Subject: New hand crimper for fence sleeves

Hello,

We supply fencing contractors and farm stores, and we need a two-handed swaging crimper: a hand tool that presses soft metal sleeves round two wires to splice them. Crews work along a fence line with no power, in rain and mud, and may make 100 splices a day with several presses on each. We expect to sell 10,000 tools a year.

One tool must press all four of our sleeve sizes, which finish round at 4.8, 6, 8.5 and 10 mm. The three larger ones need up to 16 kN, the smallest about half of that. Each press should take one closing of the hands, with no more than 300 N at the grips. The mouth must open at least 12 mm at the nose, to reach over wire that is already strained.

A strong user must not be able to squeeze a sleeve below its size. As the tool wears, the user should be able to reset the closure in the field with a pocket key, by at least 0.5 mm each way on the 8.5 mm sleeve. People lean on these tools, so the handles must take 600 N at their ends without bending.

Closed, it has to fit a saddle bag 550 mm long and 180 mm wide, and it should stay shut in there. It is often held at arm's length, so please keep it to 2.3 kg. Fasteners should be ISO metric, so that a farm workshop can replace worn parts with ordinary spanners.

We machine, weld, press, heat treat, plate and paint in house, and we have regular suppliers for castings, forgings, extrusions, springs, mouldings and standard hardware.

Please send us a design that we can take to production.

Regards,
Purchasing, fencing tools

**Design reasoning**

**What one squeeze has to do**

The hard case is 16 kN on the 10 mm sleeve from 300 N at the grips, in one stroke. I size the load path for 17.8 kN in any of the three larger grooves, about a tenth more. The handles get their own case, 600 N at the very end.

A plain pair of levers can't do it. In a 550 mm tool the hand works about 430 mm from the pivot and the sleeve about 50 mm, so 300 N gives 300 × 430 / 50 = 2.6 kN. A hydraulic hand pump reaches the force, but by many strokes. That leaves a toggle, which is weak while the mouth closes on air and very strong at the end.

**The toggle**

The two handles hinge on each other at a knee, and each is pinned to a jaw's tail 29 mm away. As the knee nears the line between the tail bolts, it forces the tails apart and the dies together. The tails lie 98 mm behind the jaw bolts, and the 10 mm groove 49.5 mm in front. So 17.8 kN on the sleeve needs 17.8 × 49.5 / 98 = 9.0 kN at each tail.

The middle of the grip is about 285 mm behind the tail bolt. At 16 kN the tail force is 8.1 kN, and 300 N holds it with the knee still 300 × 285 / 8,100 = 10.6 mm short of the line. From there the 10 mm groove has about 2 mm left to close. These figures leave out friction and the spring of the frame.

**Two jaws in one plane**

On a single bolt the jaws would have to lap past each other, each at part of the thickness. I give each jaw its own bolt, 48 mm apart, and tie the bolts with a strap on each face. Both jaws then lie in the plane of the load and are the same piece, one turned over.

The straps carry 17.8 + 9.0 = 26.8 kN, or 13.4 kN each. Beside a 12 mm bore, a strap 29 × 5 mm has 17 × 5 = 85 mm² left, so the stress is 158 MPa, against a yield of about 490 MPa for hardened C45; fatigue at the bore is still to be worked out. The jaw bolts' 11.96 mm shanks see 13.4 kN on 112.3 mm² in each shear plane, 119 MPa.

Two pivots leave one freedom too many: the jaws could swing unequally. Gear teeth at the heels would cure it but have to be cut to a tooth form. A standard 8 × 12 mm roller, lying half in each jaw midway between the bolts, does the work of one tooth, and the straps shut it in.

**Grooves and mouth**

The jaws open 7 degrees each, until their heels meet behind the roller. Sleeves enter from the nose. The faces then stand about 12.5 mm apart at 49.5 mm from the bolt line, 9.7 at 38 and 7 at 27, so the largest groove goes outermost and the 6 mm one innermost. The 4.8 mm notch is at the nose, where the same jaw moment still gives 17.8 × 49.5 / 58.8 = 15 kN.

The dies are thinned to 7 mm. On the 10 mm sleeve that gives 17,800 / (7 × 10) = 254 MPa, against 178 MPa over the full 10 mm of the jaw. The frame springs under load, by an estimated 1 mm at the outer groove. The closure is set 0.3 mm tight there, which leaves a gap of 0.7 mm, and metal flows into it as fins. Each groove is therefore cut half a fin shallower than half round.

The jaws are drop forged in 42CrMo4, milled, and hardened and tempered to 40 HRC. Forging asks for 5 degrees of draft from the middle plane and rounded edges. Ground pads bring the jaw to 12 mm under the straps, where it bends most.

**Stopping and setting the closure**

The knee passes dead centre by 2 mm, then a lug on the lower head meets the upper head. More hand force goes into the lug and not into the sleeve.

For the adjustment, an eccentric knee bolt is the obvious choice. The 0.5 mm asked for needs 0.5 × 98 / 38 = 1.3 mm at the knee, so every press would try to turn the eccentric with 9.0 kN × 1.3 mm, about 12 N·m. I put the knee on a separate arm instead, which rocks on a pin in the upper head against an M10 set screw. The load runs along the screw and doesn't turn it.

The screw acts 32 mm from the pin and the knee 53 mm, so the screw takes 9.0 × 53 / 32 = 14.9 kN. It has 12 mm of thread in the head. One turn moves the knee 1.5 × 53 / 32 = 2.48 mm, and the 8.5 mm groove by 2.48 × 38 / 98 = 0.96 mm. An M6 screw behind the pin clamps the arm. The arm is 8 mm plate in 42CrMo4, laser cut and hardened.

If the empty jaws only met, the toggle would be slack, and nothing but greased pivots would keep the tool shut in the bag. So the screw is set a quarter turn past that point, which closes the outer groove by a further 2.48 / 4 × 49.5 / 98 = 0.31 mm. About 0.07 mm of this is lost again as the knee passes dead centre. At 1 mm of spring for 17.8 kN, the other 0.24 mm loads each tail with 17.8 × 0.24 × 49.5 / 98 = 2.2 kN, and it takes 2,200 × 2 / 285 = 15 N at the grips to part the handles. A handle's own weight comes to about 3 N there.

**Heads, tubes and grips**

The heads are forks, pockets, bosses and a stop in one piece each, which suits sand-cast ductile iron with one core. They need 2 degrees of draft and raised seats for machining.

Each tube is pressed 40 mm over a turned spigot, 20.04 mm in a 20 mm bore. Head and tube are then drilled together for a 5 mm spring pin, so no two holes have to line up. The hole enters from behind, on the neutral axis of the handle's bending.

The tube is S355, turned from 24 mm drawn tube with a 17 mm bore, down to 20 mm for the grip. With 600 N at the knob the worst section in bending is where the taper runs out, 149 mm away: 600 × 149 / 379 mm³ = 236 MPa. The spigot's root sees 600 × 248 / 790 mm³ = 188 MPa. The grips are moulded chloroprene rubber, stretched on, with a knob that stops the hand.

**Bought parts and assembly**

The roller, washers, lock nuts, set screws with locking patches and spring pins are bought. The bolts are cold headed, with ground shanks that run through both shear planes.

1. Lay a strap down, pass the jaw bolts through, add both jaws, the roller and the second strap, and run the nuts up just snug.
2. Press each tube on its head, drill, powder coat, and fit the pin and grip.
3. Slide the arm into the upper head, press in its pin and fit the set screws.
4. Bolt the upper handle to its jaw, then the lower handle to its jaw and the arm.
5. Turn the adjusting screw in until the empty jaws just meet as the knee passes dead centre, open the handles, give it a quarter turn more and clamp the arm.

**Against the brief**

- Four sleeves: the grooves are there; roundness is to be tested on real sleeves.
- 16 kN from 300 N: to be tested. With friction I estimate 230 to 250 N for 17.8 kN at the outer groove. The highest stress, at the jaw's roller seat, is an estimated 610 MPa.
- One stroke: met by the travel; whether 300 N is enough all the way through it is to be tested. The price is a wide swing, 58 degrees for each handle.
- Mouth 12 mm: met, about 14 mm at its narrowest, just behind the nose notch.
- No oversqueezing: met against a strong hand, for a correctly set tool. But the grooves allow for the spring at 17.8 kN; at 16 kN the 10 mm sleeve comes out 0.1 mm smaller, and a softer one more, so their depth must be settled on real sleeves. The stop limits travel, not force, so a hard object in the jaws can still overload the tool. A jaw, the most highly stressed piece, could then snap in the user's face, so the jaws are tempered soft enough to bend first; a bent jaw then needs replacing. Before release, closing them on a steel bar must show that they bend, and repeated presses at 17.8 kN that they last.
- Reset by 0.5 mm each way: met, 0.72 mm in and 1.2 mm out from the factory setting. On a new tool the empty jaws already press on each other, so turning the screw in preloads them further: by the 0.5 mm asked for, to 17.8 × (0.31 + 0.5 × 49.5 / 38) = 17 kN at the outer groove, and a full turn past just meeting, to 17.8 × 2.48 × 49.5 / 98 = 22 kN, more than the load path is sized for. Only a worn tool may be set that tight. Nothing stops the screw from being backed right out. It needs stops both ways, which the model lacks; one at 0.5 mm in would hold the preload to 17 kN.
- 600 N on the handles: met by calculation for the handles' bending, 236 MPa in the tube against 355 MPa, and 188 MPa in the spigot against 250 MPa for EN-GJS-400-15, a grade still to be specified. At the open stop the same push puts 600 × 334 / 24 = 8.3 kN on each tail and 8.3 × 98 / 11.7 = 70 kN between the jaws' heels; the heels, straps and jaw bolts have to be worked out for that, then tested. At the tube's mouth the press fit alone puts about 340 MPa round the wall, close to the tube's yield before any push, so it needs a lighter fit, then its own test.
- Bag: met, about 499 × 154 mm closed, against 550 × 180 mm.
- Staying shut: met by calculation at the factory setting, where the preloaded jaws hold the toggle over centre with 15 N at the grips. The figure rests on the estimated spring of the frame, which has to be measured. Once wear, or the user, has taken back the quarter turn, only the friction of greased pivots holds the empty tool shut, until the screw is set again as in step 5.
- 2.3 kg: missed, at about 2.6 kg. The jaws and heads are more than half of it, and the turned tubes add 0.44 kg. I keep their strength. Will you accept 2.6 kg? If not, 0.3 kg has to come out of the jaws and heads, and their strength has to be worked out again.
- Metric fasteners: met for the bolted joints, with 16 and 13 mm spanners and 5 and 3 mm keys. But the ground bolts are special spares, and the arm's pressed pin has to be driven out. Spanners alone won't change the arm: is that acceptable, or should a bolt replace the pin?
- 100 splices a day in the wet: to be tested. Blackened joints depend on their grease, so they need grease holes, which aren't drawn yet.
- 10,000 a year: not shown. The processes suit it, but machine hours have to be worked out, tooling is not costed, and laser cutting and cold heading still need a supplier.

design.py (build123d, millimetres) builds the pieces and their assembly, and ends with product, the parts list, where each made piece names the folder of its shop programs. Its other words: bodies: what moves as one, the first standing still; joins: how the copies of a body hold; joints: a tree, each at 0 in the pose drawn; after: joints that move first; holds_by: the pair that keeps a setting, or hand, or load; stops: copies that meet at the end of a range; loops: pins that close a linkage; couples: gears, screws, belts and cables; order: each copy with the way it comes from, and how far; show: about six seconds of the product at work; stands: false if it is held, hung or bolted down; comes_out: pulls right out; along: threaded on before the wire is fixed; yearly: how many are made in a year; spec: the ratings, loads, sizes and flows of such a product.

FILE: design.py
"""Four-slot sleeve crimper. The middle plane of the jaws, arm and heads is z = 0, and the jaws part on y = 0."""
from math import acos, asin, atan2, cos, degrees, dist, radians, sin, tan

from build123d import *


# Linkage, closed, with the empty jaws just meeting at dead centre. The factory setting is a quarter turn of the adjusting screw tighter,
# which preloads the empty jaws and so holds the tool shut
PIVOT = (0, 24)
TAIL = (98, 29)
KNEE = (96, 0)  # 2 past dead centre
ARM_PIN = (149, 23)
LOWER_PIVOT, LOWER_TAIL = (PIVOT[0], -PIVOT[1]), (TAIL[0], -TAIL[1])
JAW_SWING = 7  # until the heels meet
PIVOT_D, TOGGLE_D = 12, 9
PIVOT_THREAD, TOGGLE_THREAD = 10, 8  # ISO metric coarse
PLAY, SIDE_PLAY = 0.04, 0.1  # pivots and roller run in moly grease
THROUGH = 70  # reach of cuts that run out of a piece

# Jaw and arm. An outline lists its arcs (centre x, centre y, radius), anticlockwise; a negative radius is a hollow.
JAW_T = 10  # as forged
FORGE_DRAFT, FORGE_EDGE = 5, 1.5
JAW_OUTLINE = [(-58.5, 0.5, 2), (11, 0.5, 2), (18, 1.4, -4), (*TAIL, 9.5), (84.5, 43.5, -7), (71, 39.5, 5),
               (56, 43, 5), (46.5, 47.5, -4), (-1, -19, 66), (-12.5, -4.5, 48)]
PAD_T, PAD_AT, PAD_W, PAD_L, PAD_R, PAD_FLANK = 12, (0, 18.5), 26, 35, 7, 60  # ground pads under the straps, where the jaw bends most
EYE_T, EYE_FROM, EYE_RAMP = 8, 82, 8  # the tail is milled to fit the fork
JAW_GAP = 0.05  # all but shuts at dead centre
# Place, diameter of the pressed sleeve and thickness of its fins, for fence sleeves 1-2, 4-5, 3-4 and 2-3.
# The fins are the spring of the loaded jaws less the quarter turn of preload, and each groove is half a fin shallower than half round
GROOVES = [(-58.8, 4.8, 0.33), (-49.5, 10, 0.69), (-38, 8.5, 0.46), (-27, 6, 0.23)]
DIE_T = 7
DIE_END, DIE_W, DIE_FLANK = -21, 8, 55
PANEL_AT, PANEL_L, PANEL_W, PANEL_DEPTH, PANEL_FLANK = (49.5, 27), 40, 10, 1, 35
ROLLER_D, ROLLER_L, ROLLER_EDGE, SEAT_D = 8, 12, 0.3, 8.05  # DIN 5402 roller that keeps the jaws in step
RELIEF_FROM, HEEL_FROM, HEEL_END = -15, 6, 14.5  # the closing face falls back between the dies and the heel
ARM_T = EYE_T  # plate
ARM_TOP, CROWN_R = 31, 40  # the adjusting screw's flat tip bears on a crown, and so never on its rim
ADJUST_X, ADJUST_D, ADJUST_L, ADJUST_TIP = 117, 10, 16, 7  # ISO 4026 screw that rocks the arm and so sets the closure
ADJUST_TURNS = 1  # each way from where the empty jaws just meet; a quarter turn closes the 10 groove by 0.3
LOCK_X, LOCK_D, LOCK_L, LOCK_TIP = 166, 6, 8, 4  # ISO 4026 screw that clamps the arm against it
ARM_CROWN = [(135, ARM_TOP - 3, 3), (128, 40, -10), (ADJUST_X, ARM_TOP - CROWN_R, CROWN_R), (112.5, 28.8, 2)]
ARM_OUTLINE = [(97, 28, -13), (*KNEE, 12.5), (141, -38, -45), (*ARM_PIN, 10.5), (LOCK_X + 2, ARM_TOP - 3, 3), *ARM_CROWN]

# Strap
STRAP_T = 5
STRAP_W, STRAP_L, STRAP_END_R, STRAP_CORNER = 29, 76, 35, 6
STRAP_GAP = PAD_T + 2 * SIDE_PLAY

# Handle heads
HEAD_T, HEAD_SLOPE = 18, 2.5  # at the tail bolt, thickening toward the tube
CAST_DRAFT, CAST_EDGE, CAST_ROOT, CAST_STOCK = 2, 2.5, 2, 1.5
STOP_Y = 8.5
UPPER_OUTLINE = [(99, 28, 12), (121, STOP_Y + 40, 40), (182.5, STOP_Y + 6, 6), (179.5, 33, 6), (118, 10, 35), (99, 31, 12)]
LOWER_OUTLINE = [(*LOWER_TAIL, 10), (180, -33, 6), (185.5, -10.5, 4), (129, 36.5, -40), (*KNEE, 9), (83.5, -15, -10)]
LUG_OUTLINE = [(152, -10, 3), (180, -11, 3), (188.5, 4, -12), (173.5, STOP_Y - 3, 3), (163.5, STOP_Y - 3, 3), (149.5, 4.5, -10.5)]
LUG_T = 15
SEAT_W, BOSS_W = 20, 28  # over the bolt seats and over the round boss
UPPER_SEAT_D, BOSS_D = 20, 25
LOWER_SEAT = [(*LOWER_TAIL, 9), (104, -33, 4), (104, -0.5, 4), (*KNEE, 8.5), (83.5, -15, -11)]  # one raised seat for both bolts
UPPER_BOLTS, LOWER_BOLTS = [TAIL], [KNEE, LOWER_TAIL]
FORK_W, FORK_END = EYE_T + 4 * SIDE_PLAY, 109
POCKET_W = 10  # cored
UPPER_POCKET = [(109, -5, 3), (152, -5, 3), (171, 23, 3), (171, 30, 3), (109, 30, 3)]
LOWER_POCKET = [(109, -30.5, 3), (169, -30.5, 3), (171.5, -15, 3), (147, -5.5, -3), (140, 12, 3), (109, 12, 3)]
SHOULDER, SPLAY = (185, 25), 8.5
UPPER_END, LOWER_END = (Plane((SHOULDER[0], side * SHOULDER[1]), x_dir=(0, 0, 1), z_dir=(cos(radians(SPLAY)), side * sin(radians(SPLAY)), 0))
                        for side in (1, -1))
SOCKET_D, SOCKET_DEPTH, SOCKET_RUN_OUT = 20, 42, 4  # bored in the tube
SPIGOT_D, SPIGOT_L, SPIGOT_ROOT = SOCKET_D + 0.04, 40, 1  # cast on the head and turned; the tube is pressed over it
CROSS_PIN_AT, CROSS_PIN_D, CROSS_PIN_L, CROSS_PIN_WALL, CROSS_PIN_SLOT = 20, 5, 18, 1, 0.6  # ISO 8752, driven in from behind
# Tube and spigot are pressed together undrilled, then drilled as one; the drill's point stays inside the spigot
CROSS_HOLE_DEPTH, DRILL_POINT = CROSS_PIN_L + 1, 118  # full diameter, from the tube's outside

# Bolts: head across flats and height, shank diameter, grip, thread, length
JAW_BOLT = (16, 6, PIVOT_D - PLAY, STRAP_GAP + 2 * STRAP_T, PIVOT_THREAD, 38)
TOGGLE_BOLT = (13, 5, TOGGLE_D - PLAY, SEAT_W, TOGGLE_THREAD, 33)
SHANK_SHORT = 1.2  # the plain shank runs through both shear planes and ends just short of the washer
MIDDLE = JAW_BOLT[-1] - STRAP_T - STRAP_GAP / 2  # height of the middle plane over the jaw bolts' tips
BOLT_TIP, HEAD_CHAMFER, HEAD_LAND = 0.6, 30, 0.5
PIN_HEAD_D, PIN_HEAD_H, PIN_RIM = 9.5, 3, 0.8
PIN_BORE = 8
PIN_D = PIN_BORE + 0.04  # pressed in
ARM_BORE = PIN_D + PLAY
LEAD, PIN_TIP = 1.5, 0.4  # lead-in of the press fits
PITCH = {6: 1, 8: 1.25, 10: 1.5}  # ISO 261
WASHERS = {PIVOT_THREAD: (10.5, 20, 2), TOGGLE_THREAD: (8.4, 16, 1.6)}  # ISO 7089: bore, outside, thickness
NUTS = {PIVOT_THREAD: (16, 8.4, 11.4), TOGGLE_THREAD: (13, 6.8, 9.2)}  # ISO 10511: across flats, hexagon's height, whole height

# Tube and grip
TUBE_D, TUBE_END_D, TUBE_L, TAPER_FROM, TAPER_TO, TAPER_BLEND = 24, 20, 251, 45, 96, 300
TUBE_BORE, TUBE_CHAMFER = 17, 0.4  # thick tube, turned instead of swaged
GRIP_AT, GRIP_L, GRIP_MOUTH_D, GRIP_D = 144, 112, 24.5, 25.8
GRIP_BORE, GRIP_LEAD = TUBE_END_D - 1.6, 1  # 70 Shore A, stretched over the tube
KNOB_D, KNOB_FROM, KNOB_TO, KNOB_R, KNOB_DOME = 30, 98, 101, 4, 4
BAND_D, BAND_FROM, BAND_TO, DIAMOND_ROWS, DIAMONDS_ROUND = 25.2, 14, 96, 24, 20
DIAMOND_L, DIAMOND_W, DIAMOND_H, DIAMOND_FLANK = 6, 3.5, 0.4, 45


def tangents(rows):
    """Both ends of the common tangent from each arc to the next."""
    for (x0, y0, r0), (x1, y1, r1) in zip(rows, rows[1:] + rows[:1]):
        a = atan2(y1 - y0, x1 - x0) + asin((r0 - r1) / dist((x0, y0), (x1, y1)))
        yield [(x + r * sin(a), y - r * cos(a)) for x, y, r in ((x0, y0, r0), (x1, y1, r1))]


def outline(rows):
    """The face inside a chain of arcs and their common tangents."""
    with BuildSketch() as sketch:
        with BuildLine():
            lines = [Line(*ends) for ends in tangents(rows)]
            for line, following in zip(lines, lines[1:] + lines[:1]):
                TangentArc(line @ 1, following @ 0, tangent=line % 1)
        make_face()
    return sketch.face()


def slab(face, thickness, angle, edge=0):
    """A plate that is drafted both ways from its middle plane, with rounded edges."""
    with BuildPart() as plate:
        extrude(face, thickness / 2)
        draft(plate.faces().sort_by(Axis.Z)[1:-1], Plane.XY, angle)
        if edge:
            fillet(plate.faces().sort_by(Axis.Z)[-1].edges(), edge)
        mirror(about=Plane.XY)
    return plate.part


def jaw_blank(pad_thickness):
    with BuildPart() as jaw:
        add(slab(outline(JAW_OUTLINE), JAW_T, FORGE_DRAFT, FORGE_EDGE))
        for side in (1, -1):
            # Pad round the pivot and the roller seat
            with BuildSketch(Plane.XY.offset(side * JAW_T / 2)):
                with Locations(PAD_AT):
                    RectangleRounded(PAD_W, PAD_L, PAD_R)
            extrude(amount=side * (pad_thickness - JAW_T) / 2, taper=PAD_FLANK)
            # Thin band along the grooves
            with BuildSketch(Plane.XY.offset(side * DIE_T / 2)):
                with Locations((DIE_END, 0)):
                    RectangleRounded(THROUGH, 2 * DIE_W, DIE_W / 2, align=(Align.MAX, Align.CENTER))
            extrude(amount=side * JAW_T / 4, taper=-DIE_FLANK, mode=Mode.SUBTRACT)
        # Name panel, on one face
        with BuildSketch(Plane.XY.offset(PANEL_DEPTH - JAW_T / 2)):
            with Locations(PANEL_AT):
                SlotOverall(PANEL_L, PANEL_W)
        extrude(amount=-JAW_T / 4, taper=-PANEL_FLANK, mode=Mode.SUBTRACT)
    return jaw.part


def heel_y(x):
    """The heel lies on the parting line when the jaw is wide open."""
    return PIVOT[1] * (1 - 1 / cos(radians(JAW_SWING))) + x * tan(radians(JAW_SWING))


def make_jaw():
    with BuildPart() as jaw:
        add(jaw_blank(PAD_T))
        with BuildSketch():
            # Heel, relief and closing face
            Polygon((-THROUGH, -THROUGH), (HEEL_END, -THROUGH), (HEEL_END, heel_y(HEEL_END)), (HEEL_FROM, heel_y(HEEL_FROM)),
                    (RELIEF_FROM, heel_y(HEEL_FROM)), (DIE_END, JAW_GAP), (-THROUGH, JAW_GAP), align=None)
            # Grooves, roller seat and bores
            for at, d in [*(((x, -fin / 2), d) for x, d, fin in GROOVES), ((0, 0), SEAT_D), (PIVOT, PIVOT_D), (TAIL, TOGGLE_D)]:
                with Locations(at):
                    Circle(d / 2)
        extrude(amount=JAW_T, both=True, mode=Mode.SUBTRACT)
        # Flats of the tail's eye
        with BuildSketch(Plane.XZ):
            Polygon((EYE_FROM - 2 * EYE_RAMP, JAW_T - EYE_T / 2), (EYE_FROM, EYE_T / 2), (EYE_FROM + THROUGH, EYE_T / 2),
                    (EYE_FROM + THROUGH, JAW_T - EYE_T / 2), align=None)
            mirror(about=Plane.XZ)
        extrude(amount=-THROUGH, mode=Mode.SUBTRACT)
    return jaw.part


def make_adjusting_arm():
    with BuildPart() as arm:
        extrude(outline(ARM_OUTLINE), ARM_T / 2, both=True)
        with Locations(KNEE):
            Hole(TOGGLE_D / 2)
        with Locations(ARM_PIN):
            Hole(ARM_BORE / 2)
    return arm.part


def make_strap():
    with BuildPart() as strap:
        with BuildSketch() as blank:
            SlotOverall(STRAP_L, 2 * STRAP_END_R, rotation=90)
            Rectangle(STRAP_W, 2 * STRAP_L, mode=Mode.INTERSECT)
            fillet([v for v in blank.vertices() if abs(v.X) > 1], STRAP_CORNER)
            with Locations(PIVOT, LOWER_PIVOT):
                Circle(PIVOT_D / 2, mode=Mode.SUBTRACT)
        extrude(amount=STRAP_T)
    return strap.part


def disc(at, d):
    with BuildSketch() as sketch:
        with Locations(at):
            Circle(d / 2)
    return sketch.face()


def boss(face, width):
    return slab(face, width + 2 * CAST_STOCK, CAST_DRAFT, CAST_EDGE)


def wedge(rows, thickness, edge):
    """A cast slab that thickens from the tail bolt toward the tube."""
    with BuildPart() as body:
        extrude(outline(rows), BOSS_W / 2)
        draft(body.faces().sort_by(Axis.Z)[1:-1], Plane.XY, CAST_DRAFT)
        split(bisect_by=Plane((TAIL[0], 0, thickness / 2)).rotated((0, -HEAD_SLOPE, 0)), keep=Keep.BOTTOM)
        fillet(body.faces().sort_by(Axis.Z)[-1].edges(), edge)
        mirror(about=Plane.XY)
    return body.part


def head_blank(rows, seat, extra):
    """A handle head as cast, but still solid and without its spigot; extra is its round boss or its stop lug."""
    with BuildPart() as head:
        add(wedge(rows, HEAD_T, CAST_EDGE))
        add(extra)
        fillet(head.edges(Select.NEW), CAST_ROOT)
        add(boss(seat, SEAT_W))
    return head.part


def upper_blank():
    return head_blank(UPPER_OUTLINE, disc(TAIL, UPPER_SEAT_D), boss(disc(ARM_PIN, BOSS_D), BOSS_W))


def lower_blank():
    return head_blank(LOWER_OUTLINE, outline(LOWER_SEAT), slab(outline(LUG_OUTLINE), LUG_T, CAST_DRAFT, CAST_EDGE))


def upper_core():
    return slab(outline(UPPER_POCKET), POCKET_W, CAST_DRAFT, CAST_ROOT)


def lower_core():
    return wedge(LOWER_POCKET, POCKET_W, CAST_ROOT)


def cross_hole():
    """The one hole for the cross pin, through the tube's rear wall and on into the spigot."""
    radius = CROSS_PIN_D / 2
    with BuildPart() as hole:
        with BuildSketch(Plane((-TUBE_D / 2, 0, CROSS_PIN_AT))):
            Polygon((0, 0), (CROSS_HOLE_DEPTH + radius / tan(radians(DRILL_POINT / 2)), 0), (CROSS_HOLE_DEPTH, radius), (0, radius), align=None)
        revolve(axis=Axis((0, 0, CROSS_PIN_AT), (1, 0, 0)))
    return hole.part


def spigot():
    with BuildPart() as stub:
        with BuildSketch(Plane.XZ) as half:
            Polygon((0, -LEAD), (SPIGOT_D / 2 + LEAD, 0), (SPIGOT_D / 2, 0), (SPIGOT_D / 2, SPIGOT_L - LEAD),
                    (SPIGOT_D / 2 - PIN_TIP, SPIGOT_L), (0, SPIGOT_L), align=None)
            fillet(half.vertices().filter_by_position(Axis.Y, 0, 0).sort_by(Axis.X)[0], SPIGOT_ROOT)
        revolve(axis=Axis.Z)
        add(cross_hole(), mode=Mode.SUBTRACT)
    return stub.part


def finished_head(blank, core, bolts, end):
    with BuildPart() as head:
        add(blank)
        add(core, mode=Mode.SUBTRACT)
        # Fork, bolt seats and bores
        for z, height in ((0, FORK_W), (SEAT_W, SEAT_W), (-SEAT_W, SEAT_W)):
            with Locations((FORK_END, 0, z)):
                Box(THROUGH, 2 * THROUGH, height, align=(Align.MAX, Align.CENTER, Align.CENTER), mode=Mode.SUBTRACT)
        with Locations(*bolts):
            Hole(TOGGLE_D / 2)
        # Shoulder and spigot for the tube
        split(bisect_by=end, keep=Keep.BOTTOM)
        with Locations(end):
            add(spigot())
    return head.part


def make_upper_head():
    with BuildPart() as head:
        add(finished_head(upper_blank(), upper_core(), UPPER_BOLTS, UPPER_END))
        for face in (Plane.XY, Plane.YX):
            split(bisect_by=face.offset(BOSS_W / 2), keep=Keep.BOTTOM)
        with Locations(ARM_PIN):
            Hole(PIN_BORE / 2)
        # Tapped holes for the set screws
        with BuildSketch(Plane.XZ.offset(-ARM_TOP)):
            for x, d in ((ADJUST_X, ADJUST_D), (LOCK_X, LOCK_D)):
                with Locations((x, 0)):
                    Circle(d / 2)
        extrude(amount=-THROUGH, mode=Mode.SUBTRACT)
    return head.part


def make_lower_head():
    return finished_head(lower_blank(), lower_core(), LOWER_BOLTS, LOWER_END)


def hexagon(across, height):
    """A bolt head or nut on z = 0, chamfered on top."""
    corner, flat = across / 2 / cos(radians(30)), across / 2 - HEAD_LAND
    with BuildPart() as body:
        with BuildSketch(Plane.XZ):
            Polygon((0, 0), (corner + 1, 0), (corner + 1, height - (corner + 1 - flat) * tan(radians(HEAD_CHAMFER))),
                    (flat, height), (0, height), align=None)
        revolve(axis=Axis.Z)
        with BuildSketch():
            RegularPolygon(corner, 6)
        extrude(amount=height, mode=Mode.INTERSECT)
    return body.part


def pitch_diameter(thread):
    return thread - 0.65 * PITCH[thread]


def thread_start(d, grip, thread):
    """Under the head lie the plain shank, a cone that leads it in, and one pitch of run-out."""
    return grip - SHANK_SHORT + (d - thread) / 2 + PITCH[thread]


def bolt(across, height, d, grip, thread, length):
    shank, neck, start = grip - SHANK_SHORT, pitch_diameter(thread) / 2, thread_start(d, grip, thread)
    with BuildPart() as body:
        with BuildSketch(Plane.XZ):
            Polygon((0, 0), (0, -length), (thread / 2 - BOLT_TIP, -length), (thread / 2, BOLT_TIP - length), (thread / 2, -start),
                    (neck, -start), (neck, neck - d / 2 - shank), (d / 2, -shank), (d / 2, 0), align=None)
        revolve(axis=Axis.Z)
        add(hexagon(across, height))
    return body.part


def make_jaw_bolt():
    return bolt(*JAW_BOLT)


def make_toggle_bolt():
    return bolt(*TOGGLE_BOLT)


def make_arm_pin():
    with BuildPart() as pin:
        with BuildSketch(Plane.XZ):
            with BuildLine():
                Polyline((0, PIN_HEAD_H), (0, -BOSS_W), (PIN_D / 2 - PIN_TIP, -BOSS_W), (PIN_D / 2, LEAD - BOSS_W), (PIN_D / 2, 0),
                         (PIN_HEAD_D / 2, 0), (PIN_HEAD_D / 2, PIN_RIM))
                TangentArc((0, PIN_HEAD_H), (PIN_HEAD_D / 2, PIN_RIM), tangent=(1, 0))
            make_face()
        revolve(axis=Axis.Z)
    return pin.part


def make_tube():
    with BuildPart() as tube:
        with BuildSketch(Plane.XZ) as wall:
            Polygon((TUBE_BORE / 2, SOCKET_DEPTH + SOCKET_RUN_OUT), (SOCKET_D / 2, SOCKET_DEPTH), (SOCKET_D / 2, SPIGOT_ROOT), (SOCKET_D / 2 + SPIGOT_ROOT, 0),
                    (TUBE_D / 2, 0), (TUBE_D / 2, TAPER_FROM), (TUBE_END_D / 2, TAPER_TO), (TUBE_END_D / 2, TUBE_L - TUBE_CHAMFER),
                    (TUBE_END_D / 2 - TUBE_CHAMFER, TUBE_L), (TUBE_BORE / 2, TUBE_L), align=None)
            fillet([v for v in wall.vertices() if round(v.Y) in (TAPER_FROM, TAPER_TO)], TAPER_BLEND)
        revolve(axis=Axis.Z)
        add(cross_hole(), mode=Mode.SUBTRACT)
    return tube.part


def diamond_band():
    """The textured length of the grip, still solid."""
    root = Plane.YZ.offset(BAND_D / 2 - DIAMOND_H / 2)
    with BuildPart() as diamond:
        with BuildSketch(root):
            Polygon((DIAMOND_W / 2, 0), (0, DIAMOND_L / 2), (-DIAMOND_W / 2, 0), (0, -DIAMOND_L / 2))
        extrude(amount=1.5 * DIAMOND_H)
        draft(diamond.faces().sort_by(Axis.X)[1:-1], root, DIAMOND_FLANK)
    step = (BAND_TO - BAND_FROM) / (DIAMOND_ROWS + 1)
    with BuildPart() as band:
        with BuildSketch(Plane.XY.offset(BAND_FROM)):
            RegularPolygon(BAND_D / 2, 2 * DIAMONDS_ROUND, rotation=90 / DIAMONDS_ROUND)  # a flat under each line of diamonds
        extrude(amount=BAND_TO - BAND_FROM)
        with Locations(*[Pos(0, 0, BAND_FROM + row * step) * Rot(0, 0, row * 180 / DIAMONDS_ROUND) for row in range(1, DIAMOND_ROWS + 1)]):
            with PolarLocations(0, DIAMONDS_ROUND):
                add(diamond.part)
    return band.part


def make_grip():
    # As moulded; on the tube it swells by about 1 across
    with BuildPart() as grip:
        with BuildSketch(Plane.XZ) as ends:
            Polygon((0, 0), (GRIP_MOUTH_D / 2, 0), (GRIP_D / 2, BAND_FROM), (0, BAND_FROM), align=None)
            with BuildLine():
                Polyline((0, GRIP_L), (0, BAND_TO), (GRIP_D / 2, BAND_TO), (GRIP_D / 2, KNOB_FROM), (KNOB_D / 2, KNOB_TO), (KNOB_D / 2, GRIP_L - KNOB_DOME))
                TangentArc((0, GRIP_L), (KNOB_D / 2, GRIP_L - KNOB_DOME), tangent=(1, 0))
            make_face()
            fillet([v for v in ends.vertices() if v.Y > BAND_TO + 1 and v.X > 1], KNOB_R)
        revolve(axis=Axis.Z)
        add(diamond_band())
        with Locations(Plane.YX):
            CounterSinkHole(GRIP_BORE / 2, GRIP_BORE / 2 + GRIP_LEAD, TUBE_L - GRIP_AT, 90)
    return grip.part


def make_roller():
    with BuildPart() as roller:
        Cylinder(ROLLER_D / 2, ROLLER_L)
        chamfer(roller.edges().filter_by(GeomType.CIRCLE), ROLLER_EDGE)
    return roller.part

def make_washer(thread):
    bore, outside, thickness = WASHERS[thread]
    with BuildPart() as washer:
        Cylinder(outside / 2, thickness, align=(Align.CENTER, Align.CENTER, Align.MIN))
        Hole(bore / 2)
    return washer.part


def make_nut(thread):
    across, height, whole = NUTS[thread]
    with BuildPart() as nut:
        add(hexagon(across, height))
        Cylinder(across / 2 - 0.6, whole, align=(Align.CENTER, Align.CENTER, Align.MIN))
        fillet(nut.edges().sort_by(Axis.Z)[-1], 0.8)
        Hole(thread / 2)
    return nut.part


def make_set_screw(d, length, tip):
    with BuildPart() as screw:
        Cylinder(d / 2, length, align=(Align.CENTER, Align.CENTER, Align.MAX))
        chamfer(screw.edges().sort_by(Axis.Z)[0], (d - tip) / 2)
        chamfer(screw.edges().sort_by(Axis.Z)[-1], BOLT_TIP * PITCH[d])
        with BuildSketch():
            RegularPolygon(d / 4, 6, major_radius=False)
        extrude(amount=-0.6 * d, mode=Mode.SUBTRACT)
    return screw.part


def make_cross_pin():
    with BuildPart() as pin:
        Cylinder(CROSS_PIN_D / 2, CROSS_PIN_L, align=(Align.CENTER, Align.CENTER, Align.MIN))
        chamfer(pin.edges().filter_by(GeomType.CIRCLE), CROSS_PIN_WALL / 2)
        Hole(CROSS_PIN_D / 2 - CROSS_PIN_WALL)
        Box(CROSS_PIN_D, CROSS_PIN_SLOT, THROUGH, align=(Align.MIN, Align.CENTER, Align.CENTER), mode=Mode.SUBTRACT)
    return pin.part


def place(at, z=0):
    return Pos(*at, MIDDLE + z)

if __name__ == "__main__":
    jaw, strap, jaw_bolt, toggle_bolt = make_jaw(), make_strap(), make_jaw_bolt(), make_toggle_bolt()
    tube, cross_pin, grip = make_tube(), make_cross_pin(), make_grip()
    jaw_washer, jaw_nut = make_washer(PIVOT_THREAD), make_nut(PIVOT_THREAD)
    toggle_washer, toggle_nut = make_washer(TOGGLE_THREAD), make_nut(TOGGLE_THREAD)
    middle, over, edgewise = place((0, 0)), Rot(180, 0, 0), Rot(-90, 0, 0)
    pivots, toggles, ends = (PIVOT, LOWER_PIVOT), UPPER_BOLTS + LOWER_BOLTS, (UPPER_END, LOWER_END)
    strap_face = STRAP_GAP / 2 + STRAP_T
    assembly = Compound(children=[
        middle * jaw,  # Jaw-1
        middle * over * jaw,  # Jaw-2
        middle * make_roller(),  # Roller-1
        place((0, 0), STRAP_GAP / 2) * strap,  # Strap-1
        place((0, 0), -strap_face) * strap,  # Strap-2
        *[place(at, strap_face) * jaw_bolt for at in pivots],  # Jaw bolt
        *[place(at, -strap_face) * over * jaw_washer for at in pivots],  # Jaw washer
        *[place(at, -strap_face - WASHERS[PIVOT_THREAD][-1]) * over * jaw_nut for at in pivots],  # Jaw nut
        middle * make_upper_head(),  # Upper head-1
        middle * make_lower_head(),  # Lower head-1
        middle * make_adjusting_arm(),  # Adjusting arm-1
        place(ARM_PIN, BOSS_W / 2) * make_arm_pin(),  # Arm pin-1
        place((ADJUST_X, ARM_TOP + ADJUST_L)) * edgewise * make_set_screw(ADJUST_D, ADJUST_L, ADJUST_TIP),  # Adjusting screw-1
        place((LOCK_X, ARM_TOP + LOCK_L)) * edgewise * make_set_screw(LOCK_D, LOCK_L, LOCK_TIP),  # Locking screw-1
        *[place(at, SEAT_W / 2) * toggle_bolt for at in toggles],  # Toggle bolt
        *[place(at, -SEAT_W / 2) * over * toggle_washer for at in toggles],  # Toggle washer
        *[place(at, -SEAT_W / 2 - WASHERS[TOGGLE_THREAD][-1]) * over * toggle_nut for at in toggles],  # Toggle nut
        *[middle * end.location * tube for end in ends],  # Tube
        *[middle * end.offset(CROSS_PIN_AT).location * Rot(0, 90, 0) * Pos(0, 0, -TUBE_D / 2) * cross_pin for end in ends],  # Cross pin
        *[middle * end.offset(GRIP_AT).location * grip for end in ends],  # Grip
    ])

OPEN_TAIL_Y = PIVOT[1] + (TAIL[1] - PIVOT[1]) * cos(radians(JAW_SWING)) - TAIL[0] * sin(radians(JAW_SWING))
OPENING = 2 * degrees(acos(OPEN_TAIL_Y / dist(TAIL, KNEE)) + atan2(TAIL[0] - KNEE[0], TAIL[1]))  # of the handles; the nose opens 15
ADJUST_LEVER = ARM_PIN[0] - ADJUST_X
HAND_FORCE, DIE_FORCE = 300, 17800  # at the grips, and on a sleeve in any of the three round grooves
UP, DOWN, OUTWARD, INWARD = [0, 0, 1], [0, 0, -1], [0, 1, 0], [0, -1, 0]


def male_thread(d, start, end):
    return [{"male": True, "d": d, "pitch": PITCH[d], "from": [0, 0, -start], "to": [0, 0, -end]}]


def headed_bolt(folder, d, grip, thread, length):
    return {"folder": folder, "material": "bolt steel 23MnB4", "finish": "blackened steel", "threads": male_thread(thread, thread_start(d, grip, thread), length)}


def set_screw(d, length):
    return {"bought": f"set screw M{d} x {length}, ISO 4026, 45H, with locking patch to DIN 267-28", "material": "steel", "finish": "blackened steel",
            "threads": male_thread(d, 0, length)}


def fasten(kind, *numbers):
    return [{"put": [f"{kind} {part}-{n}" for n in numbers], "from": DOWN, "travel": 20} for part in ("washer", "nut")]


def handle(head, n, end):
    return [{"put": [head]},
            {"put": [f"Tube-{n}"], "from": list(end.z_dir), "travel": 50, "then": "drill tube and spigot together for the cross pin, and coat the handle"},
            {"put": [f"Cross pin-{n}"], "from": DOWN, "travel": 25},
            {"put": [f"Grip-{n}"], "from": list(end.z_dir), "travel": 120}]


product = {
    "name": "Four-slot sleeve crimper",
    "yearly": 10000,
    "pieces": {
        "Jaw": {"folder": "jaw", "material": "alloy steel 42CrMo4", "finish": "blackened steel"},
        "Strap": {"folder": "strap", "material": "steel C45", "finish": "blackened steel"},
        "Adjusting arm": {"folder": "adjusting_arm", "material": "alloy steel 42CrMo4", "finish": "blackened steel"},
        "Upper head": {"folder": "upper_head", "material": "ductile iron", "finish": "#51953b paint"},
        "Lower head": {"folder": "lower_head", "material": "ductile iron", "finish": "#51953b paint"},
        "Tube": {"folder": "tube", "material": "structural steel S355", "finish": "#51953b paint"},
        "Grip": {"folder": "grip", "material": "rubber CR", "finish": "black rubber"},
        "Jaw bolt": headed_bolt("jaw_bolt", *JAW_BOLT[2:]),
        "Toggle bolt": headed_bolt("toggle_bolt", *TOGGLE_BOLT[2:]),
        "Arm pin": {"folder": "arm_pin", "material": "bolt steel 23MnB4", "finish": "blackened steel"},
        "Roller": {"bought": f"cylindrical roller {ROLLER_D} x {ROLLER_L}, DIN 5402, hardened", "material": "bearing steel 100Cr6", "finish": "steel"},
        "Cross pin": {"bought": f"slotted spring pin ISO 8752 {CROSS_PIN_D} x {CROSS_PIN_L}, heavy duty", "material": "spring steel", "finish": "oiled spring steel"},
        # The lock nuts are run up just snug, so that the joints still swing.
        "Jaw washer": {"bought": f"ISO7089 M{PIVOT_THREAD}", "finish": "blackened steel"},
        "Jaw nut": {"bought": f"ISO10511 M{PIVOT_THREAD}", "finish": "blackened steel"},
        "Toggle washer": {"bought": f"ISO7089 M{TOGGLE_THREAD}", "finish": "blackened steel"},
        "Toggle nut": {"bought": f"ISO10511 M{TOGGLE_THREAD}", "finish": "blackened steel"},
        "Adjusting screw": set_screw(ADJUST_D, ADJUST_L),
        "Locking screw": set_screw(LOCK_D, LOCK_L),
    },
    "bodies": {
        "straps": ["Strap-1", "Strap-2"],
        "upper jaw": ["Jaw-1"],
        "lower jaw": ["Jaw-2"],
        "roller": ["Roller-1"],
        "upper handle": ["Upper head-1", "Tube-1", "Cross pin-1", "Grip-1", "Arm pin-1", "Toggle bolt-1", "Toggle washer-1", "Toggle nut-1"],
        "arm": ["Adjusting arm-1"],
        "adjusting screw": ["Adjusting screw-1"],
        "locking screw": ["Locking screw-1"],
        "lower handle": ["Lower head-1", "Tube-2", "Cross pin-2", "Grip-2", *[f"Toggle {part}-{n}" for part in ("bolt", "washer", "nut") for n in (2, 3)]],
    },
    "joins": [["Tube-1", "Upper head-1", "press"], ["Tube-2", "Lower head-1", "press"], ["Arm pin-1", "Upper head-1", "press"],
              ["Cross pin-1", "Upper head-1", "press"], ["Cross pin-2", "Lower head-1", "press"], ["Grip-1", "Tube-1", "press"], ["Grip-2", "Tube-2", "press"]],
    "joints": [
        {"name": "upper jaw", "type": "hinge", "on": "straps", "moves": "upper jaw", "at": [*PIVOT, MIDDLE], "axis": DOWN},
        # The roller floats in the jaws' two half-round seats, which carry it along the parting line: a slide and two slots
        {"name": "roller", "type": "slide", "on": "straps", "moves": "roller", "at": [0, 0, MIDDLE], "axis": [-1, 0, 0]},
        {"name": "upper tail", "type": "hinge", "on": "upper jaw", "moves": "upper handle", "at": [*TAIL, MIDDLE], "axis": UP},
        {"name": "arm", "type": "hinge", "on": "upper handle", "moves": "arm", "at": [*ARM_PIN, MIDDLE], "axis": UP},
        {"name": "handles", "type": "hinge", "on": "arm", "moves": "lower handle", "at": [*KNEE, MIDDLE], "axis": DOWN,
         "range": [0, OPENING], "holds_by": "hand"},
        {"name": "lower tail", "type": "hinge", "on": "lower handle", "moves": "lower jaw", "at": [*LOWER_TAIL, MIDDLE], "axis": UP},
        {"name": "lock", "type": "screw", "on": "upper handle", "moves": "locking screw", "at": [LOCK_X, ARM_TOP, MIDDLE], "axis": OUTWARD,
         "pitch": PITCH[LOCK_D], "range": [0, 360 * (LOCK_L + 2) / PITCH[LOCK_D]], "comes_out": True},
        # At 0 the empty jaws just meet; the factory setting is a quarter turn in, made with the handles open. A turn back from 0, the arm meets its pocket's roof; from there the screw comes out alone
        {"name": "adjust", "type": "screw", "on": "upper handle", "moves": "adjusting screw", "at": [ADJUST_X, ARM_TOP, MIDDLE], "axis": INWARD,
         "pitch": PITCH[ADJUST_D], "range": [-360 * ADJUST_TURNS, 360 * ADJUST_TURNS],
         "after": {"handles": 60, "lock": 360}, "holds_by": ["Locking screw-1", "Adjusting arm-1"]},
    ],
    # No teeth: the adjusting screw's tip pushes the arm's crown, and the crimping load and the locking screw keep the two in touch
    "couples": [{"follows": "arm", "drive": "adjust", "ratio": degrees(PITCH[ADJUST_D] / 360 / ADJUST_LEVER), "between": ["Adjusting arm-1", "Adjusting screw-1"]}],
    "loops": [
        {"between": ["straps", "lower jaw"], "at": [*LOWER_PIVOT, MIDDLE], "axis": UP},
        *[{"between": [body, "roller"], "type": "slot", "at": [0, 0, MIDDLE], "axis": UP, "along": OUTWARD} for body in ("upper jaw", "lower jaw")],
    ],
    "stops": [{"joint": "handles", "at": 0, "between": ["Lower head-1", "Upper head-1"]},
              {"joint": "handles", "at": OPENING, "between": ["Jaw-1", "Jaw-2"]}],
    "order": [
        {"put": ["Strap-1"]},
        {"put": ["Jaw bolt-1", "Jaw bolt-2"], "from": UP, "travel": 40},
        {"put": ["Jaw-1"], "from": DOWN, "travel": 35},
        {"put": ["Jaw-2"], "from": DOWN, "travel": 35},
        {"put": ["Roller-1"], "from": DOWN, "travel": 35},
        {"put": ["Strap-2"], "from": DOWN, "travel": 25},
        *fasten("Jaw", 1, 2),
        {"group": "upper handle", "steps": [
            *handle("Upper head-1", 1, UPPER_END),
            {"put": ["Adjusting arm-1"], "from": [-1, 0, 0], "travel": 90},
            {"put": ["Arm pin-1"], "from": UP, "travel": 35},
            {"put": ["Adjusting screw-1", "Locking screw-1"], "from": OUTWARD, "travel": 20}]},
        {"put": ["@upper handle"], "from": [1, 0, 0], "travel": 40},
        {"put": ["Toggle bolt-1"], "from": UP, "travel": 40},
        *fasten("Toggle", 1),
        {"group": "lower handle", "steps": handle("Lower head-1", 2, LOWER_END)},
        {"put": ["@lower handle"], "from": INWARD, "travel": 60},
        {"put": ["Toggle bolt-2", "Toggle bolt-3"], "from": UP, "travel": 40},
        *fasten("Toggle", 2, 3),
    ],
    "show": [{"move": {"handles": OPENING}, "seconds": 1.8}, {"move": {"handles": 0}, "seconds": 1.8},
             {"move": {"handles": 70}, "seconds": 1.2}, {"move": {"handles": 0}, "seconds": 1.2}],
    "stands": False,  # held in both hands
    "spec": {"size": [500, 150, None], "grams": 2300,
             "work": [{"drive": "handles", "by": "arm", "out": "upper jaw", "travel": JAW_SWING, "newtons": DIE_FORCE * abs(GROOVES[1][0])}],
             "loads": [{"joint": "handles", "newtons": HAND_FORCE}]},
}
